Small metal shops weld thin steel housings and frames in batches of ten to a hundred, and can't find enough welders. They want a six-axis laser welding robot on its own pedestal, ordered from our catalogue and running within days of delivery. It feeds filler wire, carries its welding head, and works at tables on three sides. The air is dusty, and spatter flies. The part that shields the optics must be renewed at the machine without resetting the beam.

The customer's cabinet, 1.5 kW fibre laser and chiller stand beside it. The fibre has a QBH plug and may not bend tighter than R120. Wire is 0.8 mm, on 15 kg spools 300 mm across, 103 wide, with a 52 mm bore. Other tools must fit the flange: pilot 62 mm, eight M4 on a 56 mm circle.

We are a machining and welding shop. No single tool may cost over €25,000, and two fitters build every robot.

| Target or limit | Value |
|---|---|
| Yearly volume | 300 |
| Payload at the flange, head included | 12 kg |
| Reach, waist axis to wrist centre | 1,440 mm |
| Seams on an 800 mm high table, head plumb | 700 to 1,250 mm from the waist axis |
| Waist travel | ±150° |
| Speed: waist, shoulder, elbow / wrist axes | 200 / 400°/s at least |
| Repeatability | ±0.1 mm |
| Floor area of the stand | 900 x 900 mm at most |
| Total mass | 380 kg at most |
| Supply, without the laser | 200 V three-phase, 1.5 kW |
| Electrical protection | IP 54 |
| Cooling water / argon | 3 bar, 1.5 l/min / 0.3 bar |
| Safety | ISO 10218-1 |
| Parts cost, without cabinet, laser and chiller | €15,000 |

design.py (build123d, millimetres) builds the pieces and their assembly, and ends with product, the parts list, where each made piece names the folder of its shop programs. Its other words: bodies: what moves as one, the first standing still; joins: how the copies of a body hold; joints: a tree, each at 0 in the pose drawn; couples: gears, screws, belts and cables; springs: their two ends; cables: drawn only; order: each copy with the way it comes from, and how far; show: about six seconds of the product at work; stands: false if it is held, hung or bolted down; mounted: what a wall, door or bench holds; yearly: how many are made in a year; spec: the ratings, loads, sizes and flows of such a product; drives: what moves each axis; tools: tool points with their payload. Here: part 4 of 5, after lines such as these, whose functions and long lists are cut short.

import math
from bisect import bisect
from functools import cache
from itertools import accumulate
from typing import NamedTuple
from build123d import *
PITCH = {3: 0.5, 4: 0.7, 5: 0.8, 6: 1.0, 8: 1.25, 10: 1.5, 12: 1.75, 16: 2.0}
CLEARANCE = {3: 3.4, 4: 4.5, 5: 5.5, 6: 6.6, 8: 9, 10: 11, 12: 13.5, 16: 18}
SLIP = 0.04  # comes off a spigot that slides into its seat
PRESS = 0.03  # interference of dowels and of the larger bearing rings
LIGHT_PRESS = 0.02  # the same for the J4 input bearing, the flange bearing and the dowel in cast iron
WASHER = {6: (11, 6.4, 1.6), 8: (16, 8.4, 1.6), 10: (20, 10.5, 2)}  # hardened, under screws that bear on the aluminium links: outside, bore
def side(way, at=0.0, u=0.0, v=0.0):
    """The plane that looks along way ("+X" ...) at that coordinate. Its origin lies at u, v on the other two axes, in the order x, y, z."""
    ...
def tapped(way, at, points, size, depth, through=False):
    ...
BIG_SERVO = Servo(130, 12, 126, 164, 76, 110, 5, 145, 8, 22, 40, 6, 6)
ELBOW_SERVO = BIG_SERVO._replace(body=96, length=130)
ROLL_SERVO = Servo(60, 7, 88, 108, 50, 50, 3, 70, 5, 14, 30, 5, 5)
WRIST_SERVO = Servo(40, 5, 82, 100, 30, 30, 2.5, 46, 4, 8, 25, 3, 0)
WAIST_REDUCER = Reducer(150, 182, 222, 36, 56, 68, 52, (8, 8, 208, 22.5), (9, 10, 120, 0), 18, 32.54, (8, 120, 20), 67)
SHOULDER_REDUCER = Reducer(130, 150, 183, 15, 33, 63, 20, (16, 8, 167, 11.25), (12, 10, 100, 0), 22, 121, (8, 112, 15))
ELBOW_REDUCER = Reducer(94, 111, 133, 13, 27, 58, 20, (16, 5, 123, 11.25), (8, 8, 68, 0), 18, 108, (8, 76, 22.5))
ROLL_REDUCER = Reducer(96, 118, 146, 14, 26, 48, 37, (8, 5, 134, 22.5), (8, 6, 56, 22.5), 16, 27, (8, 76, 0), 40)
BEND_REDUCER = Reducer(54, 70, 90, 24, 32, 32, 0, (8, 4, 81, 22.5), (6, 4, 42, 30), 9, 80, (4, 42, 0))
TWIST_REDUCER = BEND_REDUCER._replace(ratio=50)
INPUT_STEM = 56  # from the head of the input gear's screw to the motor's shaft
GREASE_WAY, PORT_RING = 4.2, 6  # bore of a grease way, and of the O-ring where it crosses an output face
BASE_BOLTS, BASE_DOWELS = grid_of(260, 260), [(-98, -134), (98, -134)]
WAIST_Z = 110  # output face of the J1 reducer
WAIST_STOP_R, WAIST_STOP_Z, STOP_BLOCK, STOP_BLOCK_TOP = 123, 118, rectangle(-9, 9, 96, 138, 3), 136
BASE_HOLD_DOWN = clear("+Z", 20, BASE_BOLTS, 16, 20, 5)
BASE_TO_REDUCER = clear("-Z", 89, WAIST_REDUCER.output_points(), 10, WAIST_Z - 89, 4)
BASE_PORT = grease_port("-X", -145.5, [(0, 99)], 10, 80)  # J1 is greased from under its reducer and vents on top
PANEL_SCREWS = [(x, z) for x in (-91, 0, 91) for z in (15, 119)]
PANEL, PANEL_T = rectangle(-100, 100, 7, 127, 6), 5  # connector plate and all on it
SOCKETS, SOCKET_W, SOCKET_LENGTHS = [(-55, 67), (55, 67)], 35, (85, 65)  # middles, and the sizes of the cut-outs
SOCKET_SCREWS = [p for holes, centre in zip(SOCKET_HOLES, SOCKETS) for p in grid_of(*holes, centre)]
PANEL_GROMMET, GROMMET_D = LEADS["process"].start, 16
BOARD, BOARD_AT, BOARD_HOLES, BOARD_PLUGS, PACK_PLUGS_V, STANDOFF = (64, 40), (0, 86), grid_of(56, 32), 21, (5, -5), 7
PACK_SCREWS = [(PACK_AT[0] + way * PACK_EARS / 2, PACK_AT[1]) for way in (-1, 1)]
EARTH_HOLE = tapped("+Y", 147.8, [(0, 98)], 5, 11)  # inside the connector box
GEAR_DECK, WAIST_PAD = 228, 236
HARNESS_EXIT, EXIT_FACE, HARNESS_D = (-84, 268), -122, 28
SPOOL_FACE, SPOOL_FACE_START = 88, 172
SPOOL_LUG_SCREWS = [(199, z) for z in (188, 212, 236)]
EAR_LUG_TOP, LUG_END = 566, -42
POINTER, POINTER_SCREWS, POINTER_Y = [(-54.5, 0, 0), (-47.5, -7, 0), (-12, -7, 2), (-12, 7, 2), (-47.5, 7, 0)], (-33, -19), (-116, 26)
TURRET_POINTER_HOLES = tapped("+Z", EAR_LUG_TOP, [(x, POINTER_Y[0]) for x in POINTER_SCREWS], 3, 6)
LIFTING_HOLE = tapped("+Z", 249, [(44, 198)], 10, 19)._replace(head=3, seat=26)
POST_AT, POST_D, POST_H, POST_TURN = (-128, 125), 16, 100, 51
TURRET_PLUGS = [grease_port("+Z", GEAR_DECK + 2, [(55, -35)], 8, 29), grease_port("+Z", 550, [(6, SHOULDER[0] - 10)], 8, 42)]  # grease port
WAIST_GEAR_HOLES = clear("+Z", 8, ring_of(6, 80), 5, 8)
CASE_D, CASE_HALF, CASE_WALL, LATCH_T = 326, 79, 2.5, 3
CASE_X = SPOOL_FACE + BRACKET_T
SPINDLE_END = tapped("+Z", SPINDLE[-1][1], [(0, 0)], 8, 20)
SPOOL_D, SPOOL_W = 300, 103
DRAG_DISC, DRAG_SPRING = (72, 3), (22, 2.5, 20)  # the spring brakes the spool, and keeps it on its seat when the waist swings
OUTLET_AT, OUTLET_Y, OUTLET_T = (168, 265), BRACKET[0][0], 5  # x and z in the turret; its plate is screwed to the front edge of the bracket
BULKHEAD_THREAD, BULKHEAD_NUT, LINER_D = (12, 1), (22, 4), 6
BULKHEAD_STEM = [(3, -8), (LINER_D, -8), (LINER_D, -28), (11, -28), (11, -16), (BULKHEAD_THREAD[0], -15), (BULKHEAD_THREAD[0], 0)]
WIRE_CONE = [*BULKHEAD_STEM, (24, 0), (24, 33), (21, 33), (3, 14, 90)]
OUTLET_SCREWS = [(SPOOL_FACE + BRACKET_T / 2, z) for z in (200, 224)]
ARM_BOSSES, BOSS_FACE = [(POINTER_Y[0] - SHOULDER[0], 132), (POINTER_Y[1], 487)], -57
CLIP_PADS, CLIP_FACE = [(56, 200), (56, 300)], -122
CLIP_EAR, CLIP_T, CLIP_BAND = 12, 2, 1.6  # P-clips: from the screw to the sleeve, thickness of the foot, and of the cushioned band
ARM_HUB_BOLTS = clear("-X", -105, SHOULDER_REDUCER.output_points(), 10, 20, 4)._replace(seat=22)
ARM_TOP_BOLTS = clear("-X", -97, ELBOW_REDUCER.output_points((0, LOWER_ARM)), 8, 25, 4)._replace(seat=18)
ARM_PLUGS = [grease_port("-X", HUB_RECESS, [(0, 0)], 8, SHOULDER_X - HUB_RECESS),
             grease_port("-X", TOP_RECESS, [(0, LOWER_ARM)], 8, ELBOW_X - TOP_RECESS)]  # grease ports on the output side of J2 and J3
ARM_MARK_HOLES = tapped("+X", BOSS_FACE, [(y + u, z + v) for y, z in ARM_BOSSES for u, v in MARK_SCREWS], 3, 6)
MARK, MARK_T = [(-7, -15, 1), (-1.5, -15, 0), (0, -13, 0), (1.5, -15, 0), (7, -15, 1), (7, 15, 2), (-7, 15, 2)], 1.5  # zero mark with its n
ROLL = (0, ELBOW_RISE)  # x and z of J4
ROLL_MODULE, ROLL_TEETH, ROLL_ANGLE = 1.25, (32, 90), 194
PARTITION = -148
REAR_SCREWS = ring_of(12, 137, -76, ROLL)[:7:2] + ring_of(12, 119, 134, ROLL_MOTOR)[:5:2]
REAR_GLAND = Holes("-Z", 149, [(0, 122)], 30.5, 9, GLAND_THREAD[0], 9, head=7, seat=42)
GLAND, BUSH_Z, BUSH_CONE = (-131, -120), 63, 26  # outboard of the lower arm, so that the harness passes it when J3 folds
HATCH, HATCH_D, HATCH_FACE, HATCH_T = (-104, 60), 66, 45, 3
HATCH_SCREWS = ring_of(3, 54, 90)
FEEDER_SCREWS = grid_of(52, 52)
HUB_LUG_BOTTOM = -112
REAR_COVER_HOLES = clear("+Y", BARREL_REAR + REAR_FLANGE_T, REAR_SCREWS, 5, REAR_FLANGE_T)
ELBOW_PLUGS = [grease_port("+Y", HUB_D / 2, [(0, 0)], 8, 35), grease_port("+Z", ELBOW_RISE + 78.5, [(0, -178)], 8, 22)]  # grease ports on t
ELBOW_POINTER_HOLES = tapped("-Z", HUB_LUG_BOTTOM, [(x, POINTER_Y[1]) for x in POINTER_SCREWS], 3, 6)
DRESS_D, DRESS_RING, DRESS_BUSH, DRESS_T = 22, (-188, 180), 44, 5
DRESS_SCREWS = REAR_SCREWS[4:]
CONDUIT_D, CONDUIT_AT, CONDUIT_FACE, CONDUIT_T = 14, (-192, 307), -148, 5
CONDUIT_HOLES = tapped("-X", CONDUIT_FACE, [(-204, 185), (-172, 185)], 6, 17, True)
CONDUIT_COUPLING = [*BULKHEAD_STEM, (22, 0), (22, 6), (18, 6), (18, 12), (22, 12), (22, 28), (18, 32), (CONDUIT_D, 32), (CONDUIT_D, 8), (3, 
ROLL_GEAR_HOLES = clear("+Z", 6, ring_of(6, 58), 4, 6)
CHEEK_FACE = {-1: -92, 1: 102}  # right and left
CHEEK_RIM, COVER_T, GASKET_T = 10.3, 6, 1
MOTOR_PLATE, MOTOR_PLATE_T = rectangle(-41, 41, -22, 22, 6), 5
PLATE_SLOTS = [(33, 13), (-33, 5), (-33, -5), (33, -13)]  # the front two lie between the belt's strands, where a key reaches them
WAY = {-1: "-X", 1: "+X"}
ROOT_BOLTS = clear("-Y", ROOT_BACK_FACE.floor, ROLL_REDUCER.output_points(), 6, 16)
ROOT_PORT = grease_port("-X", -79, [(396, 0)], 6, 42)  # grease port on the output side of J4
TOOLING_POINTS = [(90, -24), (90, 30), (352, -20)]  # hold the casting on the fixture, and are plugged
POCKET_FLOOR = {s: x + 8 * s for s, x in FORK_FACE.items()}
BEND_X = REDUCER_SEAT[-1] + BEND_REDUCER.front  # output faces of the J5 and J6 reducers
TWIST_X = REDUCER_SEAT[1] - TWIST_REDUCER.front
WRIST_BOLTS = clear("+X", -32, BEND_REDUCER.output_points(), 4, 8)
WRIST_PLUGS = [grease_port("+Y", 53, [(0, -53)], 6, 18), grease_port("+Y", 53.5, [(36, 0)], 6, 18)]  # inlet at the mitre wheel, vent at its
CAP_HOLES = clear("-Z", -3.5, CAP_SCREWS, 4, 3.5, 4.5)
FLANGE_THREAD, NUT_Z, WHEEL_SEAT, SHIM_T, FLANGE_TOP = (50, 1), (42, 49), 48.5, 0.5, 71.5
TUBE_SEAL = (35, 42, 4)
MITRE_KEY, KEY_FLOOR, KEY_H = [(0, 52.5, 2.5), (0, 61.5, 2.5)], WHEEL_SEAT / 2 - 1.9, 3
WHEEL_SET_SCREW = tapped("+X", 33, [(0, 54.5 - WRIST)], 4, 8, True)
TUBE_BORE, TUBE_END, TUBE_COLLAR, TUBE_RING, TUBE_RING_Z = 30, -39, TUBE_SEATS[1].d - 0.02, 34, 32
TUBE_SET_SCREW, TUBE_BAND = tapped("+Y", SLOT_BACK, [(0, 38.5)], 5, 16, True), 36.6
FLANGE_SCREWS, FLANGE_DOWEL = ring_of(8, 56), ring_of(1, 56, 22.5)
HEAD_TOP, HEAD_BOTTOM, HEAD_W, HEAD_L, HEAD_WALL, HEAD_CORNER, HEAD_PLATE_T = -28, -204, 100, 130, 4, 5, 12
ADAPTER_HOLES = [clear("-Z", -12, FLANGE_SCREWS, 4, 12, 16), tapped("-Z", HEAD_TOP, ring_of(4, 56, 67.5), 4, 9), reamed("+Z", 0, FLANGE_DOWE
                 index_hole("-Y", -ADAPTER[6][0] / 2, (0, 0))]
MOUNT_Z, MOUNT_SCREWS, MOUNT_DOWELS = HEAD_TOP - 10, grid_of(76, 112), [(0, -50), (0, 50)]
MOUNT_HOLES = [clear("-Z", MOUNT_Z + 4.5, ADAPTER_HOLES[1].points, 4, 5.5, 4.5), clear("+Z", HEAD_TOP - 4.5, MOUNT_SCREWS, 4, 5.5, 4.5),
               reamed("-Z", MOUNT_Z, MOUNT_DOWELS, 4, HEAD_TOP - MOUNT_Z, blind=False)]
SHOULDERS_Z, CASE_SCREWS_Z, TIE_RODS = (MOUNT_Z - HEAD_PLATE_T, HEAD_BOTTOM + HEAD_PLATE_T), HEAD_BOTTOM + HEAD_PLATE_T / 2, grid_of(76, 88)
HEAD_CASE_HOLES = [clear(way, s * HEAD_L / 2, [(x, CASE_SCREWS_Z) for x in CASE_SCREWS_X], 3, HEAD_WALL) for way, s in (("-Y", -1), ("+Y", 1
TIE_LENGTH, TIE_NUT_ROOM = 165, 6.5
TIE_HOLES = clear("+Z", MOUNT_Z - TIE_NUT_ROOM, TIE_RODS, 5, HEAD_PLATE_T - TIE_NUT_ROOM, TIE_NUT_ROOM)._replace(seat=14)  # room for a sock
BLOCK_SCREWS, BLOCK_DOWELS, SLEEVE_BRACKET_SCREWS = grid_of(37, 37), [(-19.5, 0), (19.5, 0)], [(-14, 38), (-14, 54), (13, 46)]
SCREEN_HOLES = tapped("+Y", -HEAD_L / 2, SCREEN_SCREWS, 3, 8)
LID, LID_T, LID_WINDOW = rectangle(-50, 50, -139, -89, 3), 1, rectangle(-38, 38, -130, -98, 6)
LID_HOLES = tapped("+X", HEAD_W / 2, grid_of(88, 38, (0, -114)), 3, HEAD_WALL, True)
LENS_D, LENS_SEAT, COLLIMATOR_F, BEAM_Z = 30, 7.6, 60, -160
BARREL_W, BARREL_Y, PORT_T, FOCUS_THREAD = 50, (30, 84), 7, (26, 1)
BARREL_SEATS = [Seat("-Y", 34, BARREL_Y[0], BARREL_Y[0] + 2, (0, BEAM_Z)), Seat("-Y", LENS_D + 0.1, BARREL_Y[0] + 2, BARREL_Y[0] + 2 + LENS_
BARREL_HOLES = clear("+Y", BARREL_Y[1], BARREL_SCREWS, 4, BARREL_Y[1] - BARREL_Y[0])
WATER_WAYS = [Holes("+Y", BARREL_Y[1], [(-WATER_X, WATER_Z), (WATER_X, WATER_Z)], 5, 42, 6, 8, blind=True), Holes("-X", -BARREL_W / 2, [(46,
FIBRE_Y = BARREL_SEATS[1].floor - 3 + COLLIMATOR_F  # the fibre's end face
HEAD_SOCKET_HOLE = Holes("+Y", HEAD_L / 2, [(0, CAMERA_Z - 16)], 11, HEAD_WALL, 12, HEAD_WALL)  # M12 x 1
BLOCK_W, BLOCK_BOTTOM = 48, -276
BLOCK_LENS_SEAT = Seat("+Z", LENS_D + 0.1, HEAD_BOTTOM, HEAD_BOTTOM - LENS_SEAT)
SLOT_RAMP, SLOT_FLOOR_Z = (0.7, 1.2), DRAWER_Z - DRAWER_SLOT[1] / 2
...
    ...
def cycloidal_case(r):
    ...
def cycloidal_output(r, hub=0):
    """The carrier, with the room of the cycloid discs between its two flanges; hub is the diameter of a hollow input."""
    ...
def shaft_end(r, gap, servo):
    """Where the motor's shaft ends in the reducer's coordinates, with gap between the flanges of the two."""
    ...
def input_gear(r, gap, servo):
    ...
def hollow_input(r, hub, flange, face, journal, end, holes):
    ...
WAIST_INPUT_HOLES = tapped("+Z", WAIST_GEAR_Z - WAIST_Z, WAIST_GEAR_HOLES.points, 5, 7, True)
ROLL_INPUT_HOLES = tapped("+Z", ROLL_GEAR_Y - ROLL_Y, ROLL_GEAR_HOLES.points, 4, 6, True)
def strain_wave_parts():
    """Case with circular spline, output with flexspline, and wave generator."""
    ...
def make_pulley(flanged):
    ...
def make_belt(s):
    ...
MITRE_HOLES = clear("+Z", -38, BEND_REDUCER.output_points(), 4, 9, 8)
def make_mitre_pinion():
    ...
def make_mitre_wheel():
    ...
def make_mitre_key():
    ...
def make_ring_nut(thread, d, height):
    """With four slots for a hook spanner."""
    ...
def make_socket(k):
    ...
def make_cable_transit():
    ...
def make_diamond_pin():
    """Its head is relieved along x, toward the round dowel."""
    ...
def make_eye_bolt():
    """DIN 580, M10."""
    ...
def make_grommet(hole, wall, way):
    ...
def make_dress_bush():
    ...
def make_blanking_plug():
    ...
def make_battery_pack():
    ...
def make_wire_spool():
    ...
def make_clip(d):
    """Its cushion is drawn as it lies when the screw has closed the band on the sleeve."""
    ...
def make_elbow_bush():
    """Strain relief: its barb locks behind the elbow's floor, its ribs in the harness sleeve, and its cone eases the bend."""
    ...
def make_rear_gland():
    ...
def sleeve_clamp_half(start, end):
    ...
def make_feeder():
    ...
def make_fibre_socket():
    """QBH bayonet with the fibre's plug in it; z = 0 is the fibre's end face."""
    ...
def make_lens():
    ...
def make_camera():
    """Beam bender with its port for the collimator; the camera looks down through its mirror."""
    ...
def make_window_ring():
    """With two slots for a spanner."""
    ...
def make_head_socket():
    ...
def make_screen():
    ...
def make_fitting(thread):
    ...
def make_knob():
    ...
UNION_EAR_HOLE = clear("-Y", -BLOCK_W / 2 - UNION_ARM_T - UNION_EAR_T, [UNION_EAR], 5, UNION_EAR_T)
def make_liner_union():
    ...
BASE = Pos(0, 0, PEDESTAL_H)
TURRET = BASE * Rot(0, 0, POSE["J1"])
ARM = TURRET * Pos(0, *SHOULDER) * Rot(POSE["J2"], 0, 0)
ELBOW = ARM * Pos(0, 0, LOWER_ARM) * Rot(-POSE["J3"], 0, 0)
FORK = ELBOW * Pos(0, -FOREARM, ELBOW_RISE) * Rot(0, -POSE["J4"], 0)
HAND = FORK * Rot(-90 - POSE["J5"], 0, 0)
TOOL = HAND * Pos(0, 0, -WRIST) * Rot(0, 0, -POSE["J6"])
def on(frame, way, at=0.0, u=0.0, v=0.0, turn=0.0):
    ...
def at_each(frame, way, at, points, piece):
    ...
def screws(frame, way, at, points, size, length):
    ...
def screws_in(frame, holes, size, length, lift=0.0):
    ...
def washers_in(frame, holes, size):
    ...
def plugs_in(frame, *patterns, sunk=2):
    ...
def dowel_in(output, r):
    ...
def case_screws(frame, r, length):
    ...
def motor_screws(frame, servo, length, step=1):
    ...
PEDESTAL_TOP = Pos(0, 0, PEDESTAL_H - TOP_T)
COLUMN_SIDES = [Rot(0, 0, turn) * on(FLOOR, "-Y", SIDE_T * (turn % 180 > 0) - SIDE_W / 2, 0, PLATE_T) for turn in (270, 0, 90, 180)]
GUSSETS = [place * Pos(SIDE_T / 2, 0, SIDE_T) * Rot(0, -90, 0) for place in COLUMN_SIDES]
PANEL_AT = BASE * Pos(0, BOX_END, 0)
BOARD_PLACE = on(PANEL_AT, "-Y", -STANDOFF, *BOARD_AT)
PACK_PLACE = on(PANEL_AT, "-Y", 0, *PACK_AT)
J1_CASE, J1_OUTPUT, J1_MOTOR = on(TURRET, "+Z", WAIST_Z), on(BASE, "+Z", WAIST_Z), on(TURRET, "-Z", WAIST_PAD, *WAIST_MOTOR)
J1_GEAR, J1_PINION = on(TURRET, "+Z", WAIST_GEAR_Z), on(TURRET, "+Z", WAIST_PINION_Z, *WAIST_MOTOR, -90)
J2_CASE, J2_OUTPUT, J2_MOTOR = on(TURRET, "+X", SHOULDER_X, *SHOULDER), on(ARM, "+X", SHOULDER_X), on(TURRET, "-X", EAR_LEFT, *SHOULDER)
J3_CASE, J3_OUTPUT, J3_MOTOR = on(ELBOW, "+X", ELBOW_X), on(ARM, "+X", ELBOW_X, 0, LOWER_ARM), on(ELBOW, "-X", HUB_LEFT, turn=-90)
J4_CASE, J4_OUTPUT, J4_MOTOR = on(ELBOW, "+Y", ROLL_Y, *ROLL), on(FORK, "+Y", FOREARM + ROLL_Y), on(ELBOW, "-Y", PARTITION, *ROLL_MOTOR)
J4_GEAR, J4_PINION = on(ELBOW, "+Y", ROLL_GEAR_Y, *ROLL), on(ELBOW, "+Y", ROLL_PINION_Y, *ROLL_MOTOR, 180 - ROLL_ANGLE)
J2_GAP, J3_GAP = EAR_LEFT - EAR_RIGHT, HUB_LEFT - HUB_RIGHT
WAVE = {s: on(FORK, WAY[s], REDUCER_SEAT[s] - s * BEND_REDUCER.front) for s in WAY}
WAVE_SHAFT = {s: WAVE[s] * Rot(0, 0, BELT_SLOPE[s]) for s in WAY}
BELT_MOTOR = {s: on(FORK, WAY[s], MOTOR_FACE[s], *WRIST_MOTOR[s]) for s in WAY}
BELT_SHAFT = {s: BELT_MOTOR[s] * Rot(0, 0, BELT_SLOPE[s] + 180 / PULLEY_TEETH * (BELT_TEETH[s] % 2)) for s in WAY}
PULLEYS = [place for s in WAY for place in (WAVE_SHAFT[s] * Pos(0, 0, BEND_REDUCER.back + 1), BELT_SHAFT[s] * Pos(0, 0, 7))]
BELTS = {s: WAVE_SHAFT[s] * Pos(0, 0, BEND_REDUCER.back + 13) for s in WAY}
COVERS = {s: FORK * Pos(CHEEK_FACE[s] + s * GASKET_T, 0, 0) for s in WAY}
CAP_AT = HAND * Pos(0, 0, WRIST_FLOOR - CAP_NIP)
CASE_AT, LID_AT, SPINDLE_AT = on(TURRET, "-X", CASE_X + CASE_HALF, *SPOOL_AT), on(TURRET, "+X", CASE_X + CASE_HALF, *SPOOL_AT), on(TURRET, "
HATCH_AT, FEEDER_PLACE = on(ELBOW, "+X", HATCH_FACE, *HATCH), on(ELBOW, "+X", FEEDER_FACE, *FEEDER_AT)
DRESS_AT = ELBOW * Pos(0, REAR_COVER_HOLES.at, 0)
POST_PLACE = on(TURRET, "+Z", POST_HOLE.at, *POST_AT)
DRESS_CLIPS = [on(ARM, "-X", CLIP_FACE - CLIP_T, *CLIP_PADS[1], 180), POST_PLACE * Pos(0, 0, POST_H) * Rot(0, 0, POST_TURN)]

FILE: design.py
CONE_AT, COUPLING_AT = on(TURRET, "+Y", OUTLET_Y, *OUTLET_AT), on(ELBOW, "-X", CONDUIT_FACE - CONDUIT_T, *CONDUIT_AT)
CLAMP_AT = on(TOOL, "-Y", GUIDE_Y, *GUIDE_AT, GUIDE_SLOPE)
KNUCKLE_AT = CLAMP_AT * Pos(-PIVOT_REACH, 0, 0)
HOLDER_AT = KNUCKLE_AT * Rot(0, 0, TIP_SLOPE - GUIDE_SLOPE)
TUBE_AT = on(HOLDER_AT, "+X", HOLDER_FRONT, WIRE_OFFSET)
UNION_ARM_AT = TOOL * Pos(0, -BLOCK_W / 2, 0)
UNION_PIVOT = TOOL * UNION_EAR_HOLE.planes()[0].location

if __name__ == "__main__":
    big, medium, roll, small = map(servo_parts, (BIG_SERVO, ELBOW_SERVO, ROLL_SERVO, WRIST_SERVO))
    wave = strain_wave_parts()
    waist_bearing, roll_bearing, wrist_bearing, flange_bearing = bearing_rings(60, 78, 10), bearing_rings(45, 58, 7), bearing_rings(70, 90, 10), bearing_rings(50, 80, 13)
    column_side, gusset, pointer, mark, clip, gasket = make_column_side(), make_gusset(), make_zero_pointer(), make_zero_mark(), make_clip(HARNESS_D), make_cover_gasket()
    motor_plate, pulley, plain_pulley, dress_clip = make_motor_plate(), make_pulley(True), make_pulley(False), make_clip(DRESS_D)
    assembly = Compound(children=[
        make_foot_plate(),  # Foot plate-1
        *[place * column_side for place in COLUMN_SIDES[:3]],  # Column side
        COLUMN_SIDES[3] * make_column_back(),  # Column back-1
        *[place * gusset for place in GUSSETS],  # Gusset
        PEDESTAL_TOP * make_top_plate(),  # Top plate-1
        on(BASE, "+Z", -16, *BASE_DOWELS[0]) * make_ring(12, 0, 30),  # Base dowel-1
        on(BASE, "+Z", -16, *BASE_DOWELS[1]) * make_diamond_pin(),  # Diamond pin-1
        BASE * make_base(),  # Base-1
        *screws_in(BASE, BASE_HOLD_DOWN, 16, 40),  # Base bolt
        BASE * make_cable_transit(),  # Cable transit-1
        *plugs_in(BASE, BASE_PORT),  # Base grease plug
        BASE * EARTH_HOLE.planes()[0].location * make_ring(10, 5.3, 1),  # Earth lug-1
        *screws_in(BASE, EARTH_HOLE, 5, 10, 1),  # Earth screw
        PANEL_AT * make_connector_plate(),  # Connector plate-1
        *screws(PANEL_AT, "+Y", PANEL_T, PANEL_SCREWS, 4, 12),  # Connector plate screw
        on(PANEL_AT, "+Y", PANEL_T, *SOCKETS[0]) * make_socket(0),  # Power socket-1
        on(PANEL_AT, "+Y", PANEL_T, *SOCKETS[1]) * make_socket(1),  # Robot socket-1
        *screws(PANEL_AT, "+Y", PANEL_T + 4, SOCKET_SCREWS, 4, 8),  # Socket screw
        on(PANEL_AT, "+Y", PANEL_T, *PANEL_GROMMET) * make_grommet(GROMMET_D, PANEL_T, 7.4),  # Plate grommet-1
        *at_each(BOARD_PLACE, "+Z", -STANDOFF, BOARD_HOLES, make_ring(6, 3.2, STANDOFF)),  # Board spacer
        BOARD_PLACE * make_battery_board(),  # Battery board-1
        *screws(BOARD_PLACE, "+Z", 1.6, BOARD_HOLES, 3, 12),  # Board screw
        PACK_PLACE * make_battery_pack(),  # Battery pack-1
        *screws(PANEL_AT, "-Y", -3, PACK_SCREWS, 3, 6),  # Battery screw
        on(BASE, "+Z", WAIST_Z - 4) * make_waist_tube(),  # Waist tube-1
        J1_CASE * cycloidal_case(WAIST_REDUCER),  # J1 reducer case-1
        J1_OUTPUT * cycloidal_output(WAIST_REDUCER, 70),  # J1 reducer output-1
        J1_CASE * hollow_input(WAIST_REDUCER, 70, 94, WAIST_INPUT_HOLES.at, 60 + PRESS, 105, WAIST_INPUT_HOLES),  # J1 reducer input-1
        J1_CASE * Pos(0, 0, pilot_ring(WAIST_REDUCER)[1]) * make_o_ring(pilot_ring(WAIST_REDUCER)[0], 2),  # J1 pilot O-ring-1
        J1_OUTPUT * Pos(0, 0, 0.7) * make_o_ring(face_ring(WAIST_REDUCER), 2),  # J1 face O-ring-1
        *case_screws(J1_CASE, WAIST_REDUCER, 35),  # J1 case screw
        *screws_in(BASE, BASE_TO_REDUCER, 10, 35),  # J1 output screw
        *[dowel_in(place, r) for place, r in ((J1_OUTPUT, WAIST_REDUCER), (J2_OUTPUT, SHOULDER_REDUCER), (J3_OUTPUT, ELBOW_REDUCER), (J4_OUTPUT, ROLL_REDUCER))],  # Output dowel
        *[place * Pos(-r.port, 0, 0.7) * make_o_ring(PORT_RING, 2) for place, r in ((J1_OUTPUT, WAIST_REDUCER), (J4_OUTPUT, ROLL_REDUCER))],  # Port O-ring
        J1_GEAR * make_waist_gear(),  # Waist gear-1
        *screws_in(J1_GEAR, WAIST_GEAR_HOLES, 5, 14),  # Waist gear screw
        on(TURRET, "+Z", 205) * waist_bearing[0],  # Waist bearing inner-1
        on(TURRET, "+Z", 205) * waist_bearing[1],  # Waist bearing outer-1
        on(TURRET, "-Z", GEAR_DECK) * make_lip_seal(50, 65, 8),  # Waist seal-1
        TURRET * make_turret(),  # Turret-1
        on(TURRET, "+Z", WAIST_STOP_Z, 0, -WAIST_STOP_R) * make_waist_stop(),  # Waist stop-1
        TURRET * LIFTING_HOLE.planes()[0].location * make_eye_bolt(),  # Lifting eye-1
        *[place * pointer for place in (on(TURRET, "+Z", EAR_LUG_TOP, 0, POINTER_Y[0]), on(ELBOW, "-Z", HUB_LUG_BOTTOM, 0, POINTER_Y[1]))],  # Zero pointer
        *[screw for place, holes in ((TURRET, TURRET_POINTER_HOLES), (ELBOW, ELBOW_POINTER_HOLES)) for screw in screws_in(place, holes, 3, 6, MARK_T)],  # Pointer screw
        *plugs_in(TURRET, *TURRET_PLUGS),  # Turret grease plug
        on(TURRET, "-X", EXIT_FACE, *HARNESS_EXIT) * make_grommet(40, 14, HARNESS_D + 0.4),  # Turret bush-1
        *[place * big[0] for place in (J1_MOTOR, J2_MOTOR)],  # Main motor frame
        *[place * big[1] for place in (J1_MOTOR, J2_MOTOR)],  # Main motor stator
        *[place * big[2] for place in (J1_MOTOR, J2_MOTOR)],  # Main motor brake
        *[place * big[3] for place in (J1_MOTOR, J2_MOTOR)],  # Main motor encoder
        *[place * big[4] for place in (J1_MOTOR * Rot(0, 0, 90), J2_MOTOR)],  # Main motor rotor
        *motor_screws(J1_MOTOR, BIG_SERVO, 25),  # J1 motor screw
        *motor_screws(J2_MOTOR, BIG_SERVO, 25),  # J2 motor screw
        J1_PINION * make_waist_pinion(),  # Waist pinion-1
        on(J1_PINION, "-Z", 10.5) * make_ring(27, 6.4, 2),  # Waist pinion washer-1
        on(J1_PINION, "-Z", 8.5) * make_screw(6, 16),  # Waist pinion screw-1
        J2_CASE * cycloidal_case(SHOULDER_REDUCER),  # J2 reducer case-1
        J2_OUTPUT * cycloidal_output(SHOULDER_REDUCER),  # J2 reducer output-1
        J2_CASE * input_gear(SHOULDER_REDUCER, J2_GAP, BIG_SERVO),  # J2 reducer input-1
        on(J2_CASE, "-Z", shaft_end(SHOULDER_REDUCER, J2_GAP, BIG_SERVO) - INPUT_STEM) * make_screw(6, 70),  # J2 input screw-1
        J2_CASE * Pos(0, 0, pilot_ring(SHOULDER_REDUCER)[1]) * make_o_ring(pilot_ring(SHOULDER_REDUCER)[0], 2),  # J2 pilot O-ring-1
        J2_OUTPUT * Pos(0, 0, 0.7) * make_o_ring(face_ring(SHOULDER_REDUCER), 2),  # J2 face O-ring-1
        *case_screws(J2_CASE, SHOULDER_REDUCER, 35),  # J2 case screw
        TURRET * Pos(SPOOL_FACE, 0, 0) * make_spool_bracket(),  # Spool bracket-1
        *screws(TURRET, "+X", CASE_X, SPOOL_LUG_SCREWS, 10, 30),  # Bracket screw
        TURRET * Pos(0, OUTLET_Y, 0) * make_outlet_plate(),  # Outlet plate-1
        *screws(TURRET, "-Y", OUTLET_Y - OUTLET_T, OUTLET_SCREWS, 5, 14),  # Outlet screw
        CONE_AT * lathe_piece(WIRE_CONE),  # Wire cone-1
        *[on(place, "-Z", -t) * make_ring_nut(BULKHEAD_THREAD[0], *BULKHEAD_NUT) for place, t in ((CONE_AT, OUTLET_T), (COUPLING_AT, CONDUIT_T))],  # Bulkhead nut
        CASE_AT * make_spool_case(),  # Spool case-1
        SPINDLE_AT * make_spool_spindle(),  # Spool spindle-1
        *screws(TURRET, "-X", SPOOL_FACE, BRACKET_HOLES.points, 6, 20),  # Spindle screw
        SPINDLE_AT * Pos(0, 0, 11) * make_spool_hub(),  # Spool hub-1
        SPINDLE_AT * Pos(0, 0, 16) * make_wire_spool(),  # Wire spool-1
        SPINDLE_AT * Pos(0, 0, 16 + SPOOL_W) * make_drag_disc(),  # Drag disc-1
        SPINDLE_AT * Pos(0, 0, SPINDLE_END.at - DRAG_SPRING[2]) * make_drag_spring(),  # Drag spring-1
        SPINDLE_AT * Pos(0, 0, SPINDLE_END.at) * make_ring(24, 8.4, 2),  # Drag washer-1
        *screws_in(SPINDLE_AT, SPINDLE_END, 8, 20, 2),  # Drag screw
        LID_AT * make_spool_lid(),  # Spool lid-1
        *screws(LID_AT, "+Z", LATCH_T, latch_points(1), 4, 12),  # Latch screw
        *at_each(LID_AT, "-Z", -LATCH_T, latch_points(1), make_nut()),  # Latch nut
        ARM * make_lower_arm(),  # Lower arm-1
        *washers_in(ARM, ARM_HUB_BOLTS, 10),  # J2 output washer
        *screws_in(ARM, ARM_HUB_BOLTS, 10, 40, WASHER[10][2]),  # J2 output screw
        *washers_in(ARM, ARM_TOP_BOLTS, 8),  # J3 output washer
        *screws_in(ARM, ARM_TOP_BOLTS, 8, 40, WASHER[8][2]),  # J3 output screw
        *plugs_in(ARM, *ARM_PLUGS, sunk=1),  # Arm grease plug
        *[on(ARM, "+X", BOSS_FACE, *boss, turn) * mark for boss, turn in zip(ARM_BOSSES, (0, 180))],  # Zero mark
        *screws_in(ARM, ARM_MARK_HOLES, 3, 6, MARK_T),  # Zero mark screw
        *at_each(ARM, "-X", CLIP_FACE, CLIP_PADS, clip),  # Harness clip
        on(ARM, "-X", CLIP_FACE - CLIP_T, *CLIP_PADS[0]) * make_screw(6, 12),  # Harness clip screw-1
        *[place * dress_clip for place in DRESS_CLIPS],  # Dress clip
        DRESS_CLIPS[0] * Pos(0, 0, CLIP_T) * make_screw(6, 14),  # Dress clip screw-1
        POST_PLACE * make_ring(POST_D, CLEARANCE[6], POST_H),  # Dress post-1
        DRESS_CLIPS[1] * Pos(0, 0, CLIP_T) * make_screw(6, 120),  # Dress post screw-1
        ELBOW * make_elbow(),  # Elbow-1
        *plugs_in(ELBOW, *ELBOW_PLUGS),  # Elbow grease plug
        on(ELBOW, "-Z", BUSH_Z, *GLAND) * make_elbow_bush(),  # Elbow bush-1
        J3_CASE * cycloidal_case(ELBOW_REDUCER),  # J3 reducer case-1
        J3_OUTPUT * cycloidal_output(ELBOW_REDUCER),  # J3 reducer output-1
        J3_CASE * Rot(0, 0, 90) * input_gear(ELBOW_REDUCER, J3_GAP, ELBOW_SERVO),  # J3 reducer input-1
        on(J3_CASE, "-Z", shaft_end(ELBOW_REDUCER, J3_GAP, ELBOW_SERVO) - INPUT_STEM) * make_screw(6, 70),  # J3 input screw-1
        J3_CASE * Pos(0, 0, pilot_ring(ELBOW_REDUCER)[1]) * make_o_ring(pilot_ring(ELBOW_REDUCER)[0], 2),  # J3 pilot O-ring-1
        J3_OUTPUT * Pos(0, 0, 0.7) * make_o_ring(face_ring(ELBOW_REDUCER), 2),  # J3 face O-ring-1
        *case_screws(J3_CASE, ELBOW_REDUCER, 25),  # J3 case screw
        J3_MOTOR * medium[0],  # J3 motor frame-1
        J3_MOTOR * medium[1],  # J3 motor stator-1
        J3_MOTOR * medium[2],  # J3 motor brake-1
        J3_MOTOR * medium[3],  # J3 motor encoder-1
        J3_MOTOR * medium[4],  # J3 motor rotor-1
        *motor_screws(J3_MOTOR, ELBOW_SERVO, 25),  # J3 motor screw
        J4_CASE * cycloidal_case(ROLL_REDUCER),  # J4 reducer case-1
        J4_OUTPUT * cycloidal_output(ROLL_REDUCER, 50),  # J4 reducer output-1
        J4_CASE * hollow_input(ROLL_REDUCER, 50, 70, ROLL_INPUT_HOLES.at, 45 + LIGHT_PRESS, 77, ROLL_INPUT_HOLES),  # J4 reducer input-1
        J4_CASE * Pos(0, 0, pilot_ring(ROLL_REDUCER)[1]) * make_o_ring(pilot_ring(ROLL_REDUCER)[0], 2),  # J4 pilot O-ring-1
        J4_OUTPUT * Pos(0, 0, 0.7) * make_o_ring(face_ring(ROLL_REDUCER), 2),  # J4 face O-ring-1
        *case_screws(J4_CASE, ROLL_REDUCER, 25),  # J4 case screw
        J4_GEAR * make_roll_gear(),  # Roll gear-1
        *screws_in(J4_GEAR, ROLL_GEAR_HOLES, 4, 12),  # Roll gear screw
        on(ELBOW, "+Y", -166, *ROLL) * roll_bearing[0],  # Roll bearing inner-1
        on(ELBOW, "+Y", -166, *ROLL) * roll_bearing[1],  # Roll bearing outer-1
        on(ELBOW, "-Y", PARTITION, *ROLL) * make_lip_seal(35, 47, 7),  # Roll seal-1
        J4_MOTOR * roll[0],  # J4 motor frame-1
        J4_MOTOR * roll[1],  # J4 motor stator-1
        J4_MOTOR * roll[2],  # J4 motor brake-1
        J4_MOTOR * roll[3],  # J4 motor encoder-1
        J4_MOTOR * Rot(0, 0, ROLL_ANGLE - 180) * roll[4],  # J4 motor rotor-1
        *motor_screws(J4_MOTOR, ROLL_SERVO, 16),  # J4 motor screw
        J4_PINION * make_roll_pinion(),  # Roll pinion-1
        on(J4_PINION, "-Z", 3.5) * make_ring(19, 5.3, 2),  # Roll pinion washer-1
        on(J4_PINION, "-Z", 1.5) * make_screw(5, 14),  # Roll pinion screw-1
        HATCH_AT * make_elbow_hatch(),  # Elbow hatch-1
        *screws(HATCH_AT, "+Z", HATCH_T, HATCH_SCREWS, 4, 10),  # Hatch screw
        ELBOW * make_rear_cover(),  # Rear cover-1
        *screws(ELBOW, "+Y", REAR_COVER_HOLES.at, REAR_SCREWS[:4], 5, 20),  # Rear cover screw
        DRESS_AT * make_dress_bracket(),  # Dress bracket-1
        *screws(DRESS_AT, "+Y", DRESS_T, DRESS_SCREWS, 5, 25),  # Dress bracket screw
        on(DRESS_AT, "+Y", DRESS_T, *DRESS_RING) * make_dress_bush(),  # Dress bush-1
        ELBOW * REAR_GLAND.planes()[0].location * make_rear_gland(),  # Rear gland-1
        FEEDER_PLACE * make_feeder(),  # Wire feeder-1
        *screws(FEEDER_PLACE, "+Z", 5, FEEDER_SCREWS, 5, 14),  # Feeder screw
        ELBOW * Pos(CONDUIT_FACE - CONDUIT_T, 0, 0) * make_conduit_bracket(),  # Conduit bracket-1
        *screws_in(ELBOW, CONDUIT_HOLES, 6, 16, CONDUIT_T),  # Conduit bracket screw
        COUPLING_AT * lathe_piece(CONDUIT_COUPLING),  # Conduit coupling-1
        J4_OUTPUT * Pos(0, 0, -3) * make_roll_tube(),  # Roll tube-1
        FORK * make_forearm(),  # Forearm-1
        *[plug for s in WAY for plug in at_each(FORK, WAY[s], POCKET_FLOOR[s], TOOLING_POINTS, make_blanking_plug())],  # Blanking plug
        *washers_in(FORK, ROOT_BOLTS, 6),  # J4 output washer
        *screws_in(FORK, ROOT_BOLTS, 6, 30, WASHER[6][2]),  # J4 output screw
        *plugs_in(FORK, ROOT_PORT),  # Forearm grease plug
        WAVE[-1] * wave[0],  # J5 reducer case-1
        on(HAND, "-X", BEND_X) * wave[1],  # J5 reducer output-1
        WAVE_SHAFT[-1] * wave[2],  # J5 reducer input-1
        WAVE[1] * wave[0],  # J6 reducer case-1
        on(HAND, "+X", TWIST_X) * wave[1],  # J6 reducer output-1
        WAVE_SHAFT[1] * wave[2],  # J6 reducer input-1
        *[screw for s in WAY for screw in screws(WAVE[s], "+Z", BEND_REDUCER.back, BEND_REDUCER.case_points(), 4, 16)],  # Wrist reducer screw
        *[BELT_MOTOR[s] * small[0] for s in WAY],  # Wrist motor frame
        *[BELT_MOTOR[s] * small[1] for s in WAY],  # Wrist motor stator
        *[BELT_MOTOR[s] * small[2] for s in WAY],  # Wrist motor brake
        *[BELT_MOTOR[s] * small[3] for s in WAY],  # Wrist motor encoder
        *[BELT_SHAFT[s] * small[4] for s in WAY],  # Wrist motor rotor
        *[BELT_MOTOR[s] * motor_plate for s in WAY],  # Motor plate

        *[screw for s in WAY for screw in motor_screws(BELT_MOTOR[s], WRIST_SERVO, 10, 2)],  # Wrist motor screw
        *[screw for s in WAY for screw in screws(BELT_MOTOR[s], "+Z", MOTOR_PLATE_T, PLATE_SLOTS, 4, 12)],  # Motor plate screw
        *[place * plain_pulley for place in PULLEYS[::2]],  # Plain pulley
        *[place * pulley for place in PULLEYS[1::2]],  # Pulley
        *[on(place, "-X", -3.99 - 5, 0, 3) * make_set_screw(3, 5) for place in PULLEYS],  # Pulley set screw
        BELTS[-1] * make_belt(-1),  # J5 belt-1
        BELTS[1] * make_belt(1),  # J6 belt-1
        *[FORK * Pos(CHEEK_FACE[s] - GASKET_T * (s < 0), 0, 0) * gasket for s in WAY],  # Cover gasket
        COVERS[-1] * make_right_cover(),  # Right cover-1
        COVERS[1] * make_left_cover(),  # Left cover-1
        *[screw for s in WAY for screw in screws_in(COVERS[s], cover_holes(s), 4, 12)],  # Cover screw
        HAND * make_wrist_body(),  # Wrist body-1
        on(HAND, "+X", 50) * wrist_bearing[0],  # Wrist bearing inner-1
        on(HAND, "+X", 50) * wrist_bearing[1],  # Wrist bearing outer-1
        *screws_in(HAND, WRIST_BOLTS, 4, 16),  # J5 output screw
        *[dowel_in(place, BEND_REDUCER) for place in (on(HAND, "-X", BEND_X), on(HAND, "+X", TWIST_X))],  # Wrist dowel
        *plugs_in(HAND, *WRIST_PLUGS, sunk=3),  # Wrist grease plug
        on(HAND, "-X", TWIST_X) * make_pinion_shim(),  # Pinion shim-1
        on(HAND, "-X") * make_mitre_pinion(),  # Mitre pinion-1
        *screws_in(on(HAND, "-X"), MITRE_HOLES, 4, 16),  # Mitre pinion screw
        HAND * make_mitre_wheel(),  # Mitre wheel-1
        TOOL * make_mitre_key(),  # Mitre key-1
        on(HAND, "+X", KEY_FLOOR + KEY_H + 6, *WHEEL_SET_SCREW.points[0]) * make_set_screw(4, 6),  # Wheel set screw-1
        TOOL * make_tool_flange(),  # Tool flange-1
        TOOL * Pos(0, 0, 29) * flange_bearing[0],  # Flange bearing inner-1
        TOOL * Pos(0, 0, 29) * flange_bearing[1],  # Flange bearing outer-1
        TOOL * Pos(0, 0, NUT_Z[0]) * make_ring_nut(FLANGE_THREAD[0], 60, NUT_Z[1] - NUT_Z[0]),  # Flange nut-1
        TOOL * Pos(0, 0, NUT_Z[1]) * make_ring(57, WHEEL_SEAT + 0.2, SHIM_T),  # Wheel shim-1
        CAP_AT * make_bearing_cap(),  # Bearing cap-1
        CAP_AT * Pos(0, 0, -4) * make_lip_seal(62, 72, 7),  # Flange seal-1
        *screws_in(CAP_AT, CAP_HOLES, 4, 12),  # Bearing cap screw
        HAND * make_wrist_tube(),  # Wrist tube-1
        HAND * Pos(0, 0, TUBE_RING_Z) * make_o_ring(TUBE_RING, 2),  # Wrist tube O-ring-1
        on(HAND, "+Y", TUBE_BAND / 2 + 12, *TUBE_SET_SCREW.points[0]) * make_set_screw(5, 12),  # Tube set screw-1
        TOOL * Pos(0, 0, FLANGE_TOP - TUBE_SEAL[2]) * make_lip_seal(*TUBE_SEAL),  # Tube seal-1
        *at_each(TOOL, "+Z", -6, FLANGE_DOWEL, make_ring(4, 0, 12)),  # Flange dowel
        TOOL * make_head_adapter(),  # Head adapter-1
        *screws_in(TOOL, ADAPTER_HOLES[0], 4, 20),  # Adapter screw
        TOOL * make_mounting_plate(),  # Mounting plate-1
        *screws_in(TOOL, MOUNT_HOLES[0], 4, 12),  # Mounting plate screw
        TOOL * make_head_top(),  # Head top-1
        *at_each(TOOL, "+Z", MOUNT_Z - 6, MOUNT_DOWELS, make_ring(4, 0, 12)),  # Head dowel
        *screws_in(TOOL, MOUNT_HOLES[1], 4, 16),  # Head top screw
        TOOL * make_head_case(),  # Head case-1
        *[screw for holes in HEAD_CASE_HOLES for screw in screws_in(TOOL, holes, 3, 10)],  # Head case screw
        TOOL * make_head_bottom(),  # Head bottom-1
        *at_each(TOOL, "+Z", MOUNT_Z - 0.5, TIE_RODS, make_tie_rod()),  # Tie rod
        *at_each(TOOL, "+Z", TIE_HOLES.at, TIE_RODS, make_nut(5)),  # Tie nut
        *at_each(TOOL, "+Z", HEAD_BOTTOM - 6, BLOCK_DOWELS, make_ring(4, 0, 12)),  # Block dowel
        TOOL * make_sleeve_bracket(),  # Sleeve bracket-1
        *screws_in(TOOL, SLEEVE_FOOT_HOLES, 4, 14),  # Sleeve bracket screw
        TOOL * sleeve_clamp_half(SLEEVE_WEB_X, 0),  # Sleeve clamp base-1
        TOOL * sleeve_clamp_half(0, CLAMP_CAP),  # Sleeve clamp cap-1
        *screws(TOOL, "+X", CLAMP_CAP, SLEEVE_CLAMP_SCREWS, 4, 50),  # Sleeve clamp screw
        *at_each(TOOL, "-X", SLEEVE_WEB_X - SLEEVE_T, SLEEVE_CLAMP_SCREWS, make_nut()),  # Sleeve clamp nut
        TOOL * make_screen_frame(),  # Screen frame-1
        TOOL * make_screen(),  # Screen-1
        *screws_in(TOOL, SCREEN_HOLES, 3, 10, HEAD_WALL),  # Screen screw
        TOOL * Pos(HEAD_W / 2, 0, 0) * make_service_lid(),  # Service lid-1
        *screws_in(TOOL, LID_HOLES, 3, 4, LID_T),  # Service lid screw
        on(TOOL, "+Y", FIBRE_Y, 0, BEAM_Z) * make_fibre_socket(),  # Fibre socket-1
        on(TOOL, "+Y", BARREL_Y[1], 0, BEAM_Z) * make_ring_nut(FOCUS_THREAD[0], 33, 5),  # Focus nut-1
        TOOL * make_optics_barrel(),  # Optics barrel-1
        *screws_in(TOOL, BARREL_HOLES, 4, 60),  # Optics barrel screw
        *[TOOL * plane.location * make_fitting(6) for plane in WATER_WAYS[0].planes()],  # Water fitting
        TOOL * WATER_WAYS[1].planes()[0].location * make_set_screw(5, 4),  # Water plug-1
        TOOL * HEAD_SOCKET_HOLE.planes()[0].location * make_head_socket(),  # Head socket-1
        on(TOOL, "-Y", BARREL_SEATS[1].floor, 0, BEAM_Z) * make_lens(),  # Collimator lens-1
        TOOL * make_camera(),  # Camera-1
        *screws(TOOL, "+Z", HEAD_BOTTOM + HEAD_PLATE_T + 6, BLOCK_SCREWS, 4, 25),  # Lens block screw
        TOOL * make_lens_block(),  # Lens block-1
        TOOL * Pos(0, 0, BLOCK_LENS_SEAT.floor) * make_lens(),  # Focus lens-1
        *[place * make_o_ring(26, 2) for place in (on(TOOL, "+Z", HEAD_BOTTOM - 0.8), on(TOOL, "+Y", BARREL_SEATS[1].top + 0.8, 0, BEAM_Z))],  # Lens O-ring
        TOOL * make_window_drawer(),  # Window drawer-1
        TOOL * Pos(0, 0, GLASS_Z) * make_ring(GLASS[0], 0, GLASS[1]),  # Protective window-1
        TOOL * Pos(0, 0, (GLASS_Z + DRAWER_GROOVES[0].floor) / 2) * make_o_ring(18, 1.5),  # Window O-ring-1
        TOOL * Pos(0, 0, GLASS_Z + GLASS[1]) * make_window_ring(),  # Window ring-1
        TOOL * Pos(0, 0, SLOT_FLOOR_Z) * make_ring(DRAWER_GROOVES[1].d, DRAWER_GROOVES[1].d - 2 * GROOVE_W - SEAL_GRIP, DRAWER_GROOVES[1].floor - SLOT_FLOOR_Z),  # Drawer seal-1
        TOOL * Pos(0, -BLOCK_W / 2, 0) * make_drawer_gasket(),  # Drawer gasket-1
        *screws_in(TOOL, DRAWER_HOLES, 3, 8),  # Drawer screw
        TOOL * GAS_INLET.planes()[0].location * make_fitting(5),  # Gas fitting-1
        TOOL * make_nozzle_tube(),  # Nozzle tube-1
        TOOL * make_nozzle(),  # Nozzle-1
        TOOL * make_nozzle_tip(),  # Nozzle tip-1
        CLAMP_AT * make_guide_clamp(),  # Guide clamp-1
        *screws_in(CLAMP_AT, GUIDE_CLAMP_HOLES, 4, 20),  # Guide clamp screw
        on(CLAMP_AT, "-X", 12) * make_guide_rod(),  # Guide rod-1
        on(CLAMP_AT, "-Y", -16 - (GUIDE_ROD[0] - SLIP) / 2) * make_knob(),  # Guide knob-1
        KNUCKLE_AT * make_guide_knuckle(),  # Guide knuckle-1
        on(KNUCKLE_AT, "+Z", 4 + (GUIDE_ROD[0] - SLIP) / 2, *KNUCKLE_HOLES[1].points[0]) * make_set_screw(4, 4),  # Guide set screw-1
        HOLDER_AT * make_tip_holder(),  # Tip holder-1
        HOLDER_AT * Pos(0, 0, TIP_HOLDER_T / 2) * make_ring(11, 5.3, 1.2),  # Swivel washer-1
        *screws_in(HOLDER_AT, TIP_HOLDER_HOLES[2], 5, 16, 1.2),  # Swivel screw
        on(HOLDER_AT, "+Z", 4 + TUBE_THREAD[0] / 2, *TIP_HOLDER_HOLES[1].points[0]) * make_set_screw(4, 4),  # Guide set screw-2
        TUBE_AT * make_guide_tube(),  # Guide tube-1
        TUBE_AT * make_wire_tip(),  # Wire tip-1
        UNION_ARM_AT * make_union_arm(),  # Union arm-1
        *screws(UNION_ARM_AT, "-Y", -UNION_ARM_T, UNION_ARM_SCREWS, 4, 12),  # Union arm screw
        TOOL * make_liner_union(),  # Liner union-1
        UNION_PIVOT * make_ring(11, 5.3, 1.2),  # Swivel washer-2
        *screws_in(TOOL, UNION_EAR_HOLE, 5, 12, 1.2),  # Union screw
    ])


# ================================================================ product
BLUE, BLACK, DARK, WHITE, STEEL = "#0a5ce0 paint", "#141618 paint", "#55575a paint", "#d8d8d6 paint", "steel"
ALLOY, CASTING, S235 = "aluminium 6061-T6", "aluminium A356", "mild steel S235"
MADE = {"Foot plate": (S235, DARK), "Column side": (S235, DARK), "Column back": (S235, DARK), "Gusset": (S235, DARK), "Top plate": (S235, DARK), "Base": ("ductile iron", BLUE),
        "Connector plate": (S235, BLUE), "Battery board": ("FR4", "green plastic"), "Waist tube": ("steel C45", STEEL),
        "Waist gear": ("case-hardening steel 16MnCr5", STEEL), "Waist pinion": ("case-hardening steel 16MnCr5", STEEL), "Turret": (CASTING, BLUE),
        "Spool bracket": (S235, BLACK), "Spool case": ("ABS", "#1c2024 plastic"), "Spool lid": ("ABS", "#1c2024 plastic"), "Spool spindle": ("steel C45", "zinc steel"),
        "Spool hub": ("acetal (POM)", "black plastic"), "Drag disc": (S235, "zinc steel"), "Drag spring": ("spring steel", STEEL), "Lower arm": (CASTING, BLUE),
        "Zero mark": ("stainless steel 304", "stainless steel"), "Elbow": (CASTING, BLUE), "Elbow hatch": ("aluminium 5052-H32", BLUE), "Rear cover": (CASTING, BLUE),
        "Roll gear": ("case-hardening steel 16MnCr5", STEEL), "Roll pinion": ("case-hardening steel 16MnCr5", STEEL), "Roll tube": ("steel C45", STEEL),
        "Forearm": (CASTING, BLUE), "Motor plate": (S235, "zinc steel"), "Cover gasket": ("rubber NBR", "black rubber"), "Right cover": (ALLOY, BLUE), "Left cover": (ALLOY, BLUE),
        "Wrist body": (CASTING, BLUE), "Tool flange": ("alloy steel 42CrMo4", STEEL), "Bearing cap": (ALLOY, BLUE),
        "Head adapter": (ALLOY, BLUE), "Head top": (ALLOY, "aluminium"), "Head bottom": (ALLOY, "aluminium"), "Head case": ("aluminium 6063-T6", WHITE),
        "Screen frame": (ALLOY, "#e0302c anodised"), "Service lid": ("aluminium 5052-H32", WHITE), "Optics barrel": (ALLOY, "aluminium"),
        "Lens block": (ALLOY, "aluminium"), "Window drawer": (ALLOY, "#24508c anodised"), "Nozzle tube": (ALLOY, "aluminium"), "Nozzle": (ALLOY, "aluminium"),
        "Nozzle tip": ("copper", "copper"), "Guide clamp": (ALLOY, "#1430c8 anodised"), "Guide rod": ("aluminium 7075-T6", "#1430c8 anodised"), "Tip holder": (ALLOY, "#55585c anodised"),
        "Wire tip": ("copper", "copper"), "Union arm": (S235, "zinc steel"), "Guide knuckle": (ALLOY, "#55585c anodised"), "Guide tube": ("stainless steel 304", "stainless steel"),
        "Waist stop": ("alloy steel 42CrMo4", "blackened steel"), "Zero pointer": ("stainless steel 304", "stainless steel"), "Dress bracket": (S235, BLUE), "Wrist tube": ("steel C45", STEEL),
        "Pinion shim": ("steel DC01", STEEL), "Mounting plate": (ALLOY, "aluminium"), "Drawer gasket": ("rubber NBR", "black rubber"),
        "Outlet plate": (S235, BLACK), "Conduit bracket": (S235, BLUE), "Sleeve bracket": ("aluminium 5052-H32", "aluminium")}
CAP_SCREWS_USED = {"Base bolt": (16, 40, 4), "Connector plate screw": (4, 12, 6), "Socket screw": (4, 8, 8), "Board screw": (3, 12, 4), "Battery screw": (3, 6, 2),
                   "J1 case screw": (8, 35, 8), "J1 output screw": (10, 35, 9), "Waist gear screw": (5, 14, 6), "J1 motor screw": (8, 25, 4),
                   "J2 motor screw": (8, 25, 4), "Waist pinion screw": (6, 16, 1), "J2 input screw": (6, 70, 1), "J2 case screw": (8, 35, 16), "Bracket screw": (10, 30, 3),
                   "Spindle screw": (6, 20, 3), "Drag screw": (8, 20, 1), "Latch screw": (4, 12, 2), "J2 output screw": (10, 40, 12), "J3 output screw": (8, 40, 8),
                   "Zero mark screw": (3, 6, 4), "Harness clip screw": (6, 12, 1), "J3 input screw": (6, 70, 1), "J3 case screw": (5, 25, 16), "J3 motor screw": (8, 25, 4),
                   "J4 case screw": (5, 25, 8), "Roll gear screw": (4, 12, 6), "J4 motor screw": (5, 16, 4), "Roll pinion screw": (5, 14, 1), "Hatch screw": (4, 10, 3),
                   "Rear cover screw": (5, 20, 4), "Feeder screw": (5, 14, 4), "J4 output screw": (6, 30, 8), "Wrist reducer screw": (4, 16, 16),
                   "Wrist motor screw": (4, 10, 4), "Motor plate screw": (4, 12, 8), "Cover screw": (4, 12, 24), "J5 output screw": (4, 16, 6), "Mitre pinion screw": (4, 16, 6),
                   "Bearing cap screw": (4, 12, 4), "Adapter screw": (4, 20, 8), "Head top screw": (4, 16, 4), "Head case screw": (3, 10, 4),
                   "Screen screw": (3, 10, 4), "Service lid screw": (3, 4, 4), "Lens block screw": (4, 25, 4), "Drawer screw": (3, 8, 2), "Guide clamp screw": (4, 20, 2),
                   "Union arm screw": (4, 12, 2), "Union screw": (5, 12, 1), "Swivel screw": (5, 16, 1), "Earth screw": (5, 10, 1), "Pointer screw": (3, 6, 4),
                   "Dress bracket screw": (5, 25, 3), "Mounting plate screw": (4, 12, 4), "Optics barrel screw": (4, 60, 4), "Outlet screw": (5, 14, 2),
                   "Dress clip screw": (6, 14, 1), "Dress post screw": (6, 120, 1), "Conduit bracket screw": (6, 16, 2),
                   "Sleeve bracket screw": (4, 14, 3), "Sleeve clamp screw": (4, 50, 2)}
COUNTS = {name: count for name, (_, _, count) in CAP_SCREWS_USED.items()} | {
    "Column side": 3, "Gusset": 4, "Board spacer": 4, "Turret grease plug": 2, "Elbow grease plug": 2, "Arm grease plug": 2, "Wrist grease plug": 2, "Latch nut": 2,
    "Wrist dowel": 2, "Zero mark": 2, "Zero pointer": 2, "Harness clip": 2, "Blanking plug": 6, "Lens O-ring": 2, "Guide set screw": 2, "Output dowel": 4, "Port O-ring": 2,
    "J2 output washer": 12, "J3 output washer": 8, "J4 output washer": 8, "Head dowel": 2, "Water fitting": 2, "Block dowel": 2, "Dress clip": 2, "Bulkhead nut": 2,
    "Sleeve clamp nut": 2, "Tie rod": 4, "Tie nut": 4}
MOTOR_PARTS = ("frame", "stator", "brake", "encoder", "rotor")


def every(*names):
    """All copies of these pieces; a name with its number stands for that one copy."""
    return [copy for name in names for copy in ([name] if name.rpartition("-")[2].isdigit() else [f"{name}-{k + 1}" for k in range(COUNTS.get(name, 1))])]


def share(name, s):
    """The copies on the right (-1) or left (1) of the forearm."""
    half = COUNTS[name] // 2
    return every(name)[half:] if s > 0 else every(name)[:half]


def motor(name, copy=1, parts=MOTOR_PARTS):
    return [f"{name} motor {part}-{copy}" for part in parts]


def reducer(axis):
    return [f"{axis} reducer {part}-1" for part in ("case", "output", "input")]


def point(frame, *p):
    return [round(v, 3) for v in (frame * Pos(*p)).position]


def toward(frame, way):
    direction = side(way).z_dir if isinstance(way, str) else Vector(way).normalized()
    return [round(v, 6) for v in (frame * Pos(direction)).position - frame.position]


def threads(holes):
    return [{"male": False, "d": holes.thread, "pitch": PITCH[holes.thread], "from": list(p.origin), "to": list(p.offset(-holes.tapped).origin)} for p in holes.planes()]


def axial_thread(male, d, pitch, start, end):
    return {"male": male, "d": d, "pitch": pitch, "from": [0, 0, start], "to": [0, 0, end]}


def unit(name, material, finish, grams, **more):
    return {"bought": name, "material": material, "finish": finish, "grams": grams, **more}


def servo_entries(prefix, servo, rating, grams):
    name = f"AC servo motor {servo.square} mm, 200 V, {rating}, with 24 V brake and 17-bit absolute encoder"
    looks = (("aluminium", BLACK), ("copper", "copper"), (STEEL, STEEL), ("plastic", "green plastic"), (STEEL, STEEL))
    entries = {f"{prefix} motor {part}": unit(name, *look, mass) for part, look, mass in zip(MOTOR_PARTS, looks, grams)}
    if servo.end_screw:
        entries[f"{prefix} motor rotor"]["threads"] = threads(tapped("+Z", servo.reach, [(0, 0)], servo.end_screw, 3 * servo.end_screw))
    return entries


def reducer_entries(axis, r, kind, grams, finish=STEEL, input_holes=None):
    name = f"{kind}, {r.ratio:g} to 1"
    return {f"{axis} reducer case": unit(name, STEEL, finish, round(0.42 * grams)),
            f"{axis} reducer output": unit(name, STEEL, STEEL, round(0.5 * grams), threads=threads(tapped("-Z", 0, r.output_points(), r.output[1], r.tapped))),
            f"{axis} reducer input": unit(name, STEEL, STEEL, round(0.08 * grams) if r.bore != 20 else 330, **({"threads": threads(input_holes)} if input_holes else {}))}


def bearing_entries(prefix, name, grams):
    return {f"{prefix} bearing inner": unit(name, STEEL, STEEL, round(0.4 * grams)), f"{prefix} bearing outer": unit(name, STEEL, STEEL, round(0.6 * grams))}


SLEEVE_CLAMP_NAME = "two-part clamp for a 22 mm ribbed sleeve, whose ribs lock in it"
BULKHEAD = axial_thread(True, *BULKHEAD_THREAD, 0, BULKHEAD_STEM[-2][1])
pieces = {name: {"folder": name.lower().replace(" ", "_"), "material": material, "finish": finish} for name, (material, finish) in MADE.items()}
pieces |= {name: {"bought": f"ISO4762 M{size}x{length}", "finish": "blackened steel"} for name, (size, length, _) in CAP_SCREWS_USED.items()}
pieces |= servo_entries("Main", BIG_SERVO, "2 kW, 6.4 N m at 3000 rpm, 19 N m peak, 5000 rpm at most", (2600, 2400, 900, 100, 1500))
pieces |= servo_entries("J3", ELBOW_SERVO, "1 kW, 3.2 N m at 3000 rpm, 9.5 N m peak, 5000 rpm at most", (2150, 1750, 700, 90, 1150))
pieces |= servo_entries("J4", ROLL_SERVO, "0.4 kW, 1.27 N m, 6000 rpm", (430, 410, 200, 20, 300))
pieces |= servo_entries("Wrist", WRIST_SERVO, "0.15 kW, 0.48 N m, 6500 rpm", (140, 170, 85, 7, 110))
pieces |= reducer_entries("J1", WAIST_REDUCER, "hollow cycloidal reducer size 50, 490 N m", 14600, input_holes=WAIST_INPUT_HOLES)
pieces |= reducer_entries("J2", SHOULDER_REDUCER, "cycloidal reducer size 60, 600 N m", 8900, BLUE) | reducer_entries("J3", ELBOW_REDUCER, "cycloidal reducer size 25, 245 N m", 3800, BLUE)
pieces |= reducer_entries("J4", ROLL_REDUCER, "hollow cycloidal reducer size 10, 98 N m", 4600, input_holes=ROLL_INPUT_HOLES)
pieces |= reducer_entries("J5", BEND_REDUCER, "flat strain wave reducer size 20, 24 N m", 700) | reducer_entries("J6", TWIST_REDUCER, "flat strain wave reducer size 20, 17 N m", 700)
pieces |= bearing_entries("Waist", "ball bearing 6812, 60 x 78 x 10", 105) | bearing_entries("Roll", "ball bearing 6809, 45 x 58 x 7", 40)
pieces |= bearing_entries("Wrist", "sealed ball bearing 6814, 70 x 90 x 10", 135) | bearing_entries("Flange", "crossed roller bearing 50 x 80 x 13", 270)
for axis, r in (("J1", WAIST_REDUCER), ("J2", SHOULDER_REDUCER), ("J3", ELBOW_REDUCER), ("J4", ROLL_REDUCER)):
    pieces |= {f"{axis} pilot O-ring": {"bought": f"ORING {pilot_ring(r)[0]:g}x2"}, f"{axis} face O-ring": {"bought": f"ORING {face_ring(r):g}x2"}}
pieces |= {
    "Base dowel": {"bought": "ISO2338 12x30"}, "Flange dowel": {"bought": "ISO2338 4x12"}, "Block dowel": {"bought": "ISO2338 4x12"},
    "Latch nut": {"bought": "ISO4032 M4"}, "Sleeve clamp nut": {"bought": "ISO4032 M4"}, "Lens O-ring": {"bought": "ORING 26x2"},
    "Wheel set screw": {"bought": "ISO4026 M4x6"}, "Tube set screw": {"bought": "ISO4026 M5x12"},
    "Tie rod": {"bought": f"ROD M5x{TIE_LENGTH}"}, "Tie nut": {"bought": "ISO4032 M5"},
    "Turret grease plug": {"bought": "ISO4026 M8x8"}, "Elbow grease plug": {"bought": "ISO4026 M8x8"}, "Pulley set screw": {"bought": "ISO4026 M3x5"},
    "Guide set screw": {"bought": "ISO4026 M4x4"}, "Base grease plug": {"bought": "ISO4026 M10x10"}, "Arm grease plug": {"bought": "ISO4026 M8x8"},
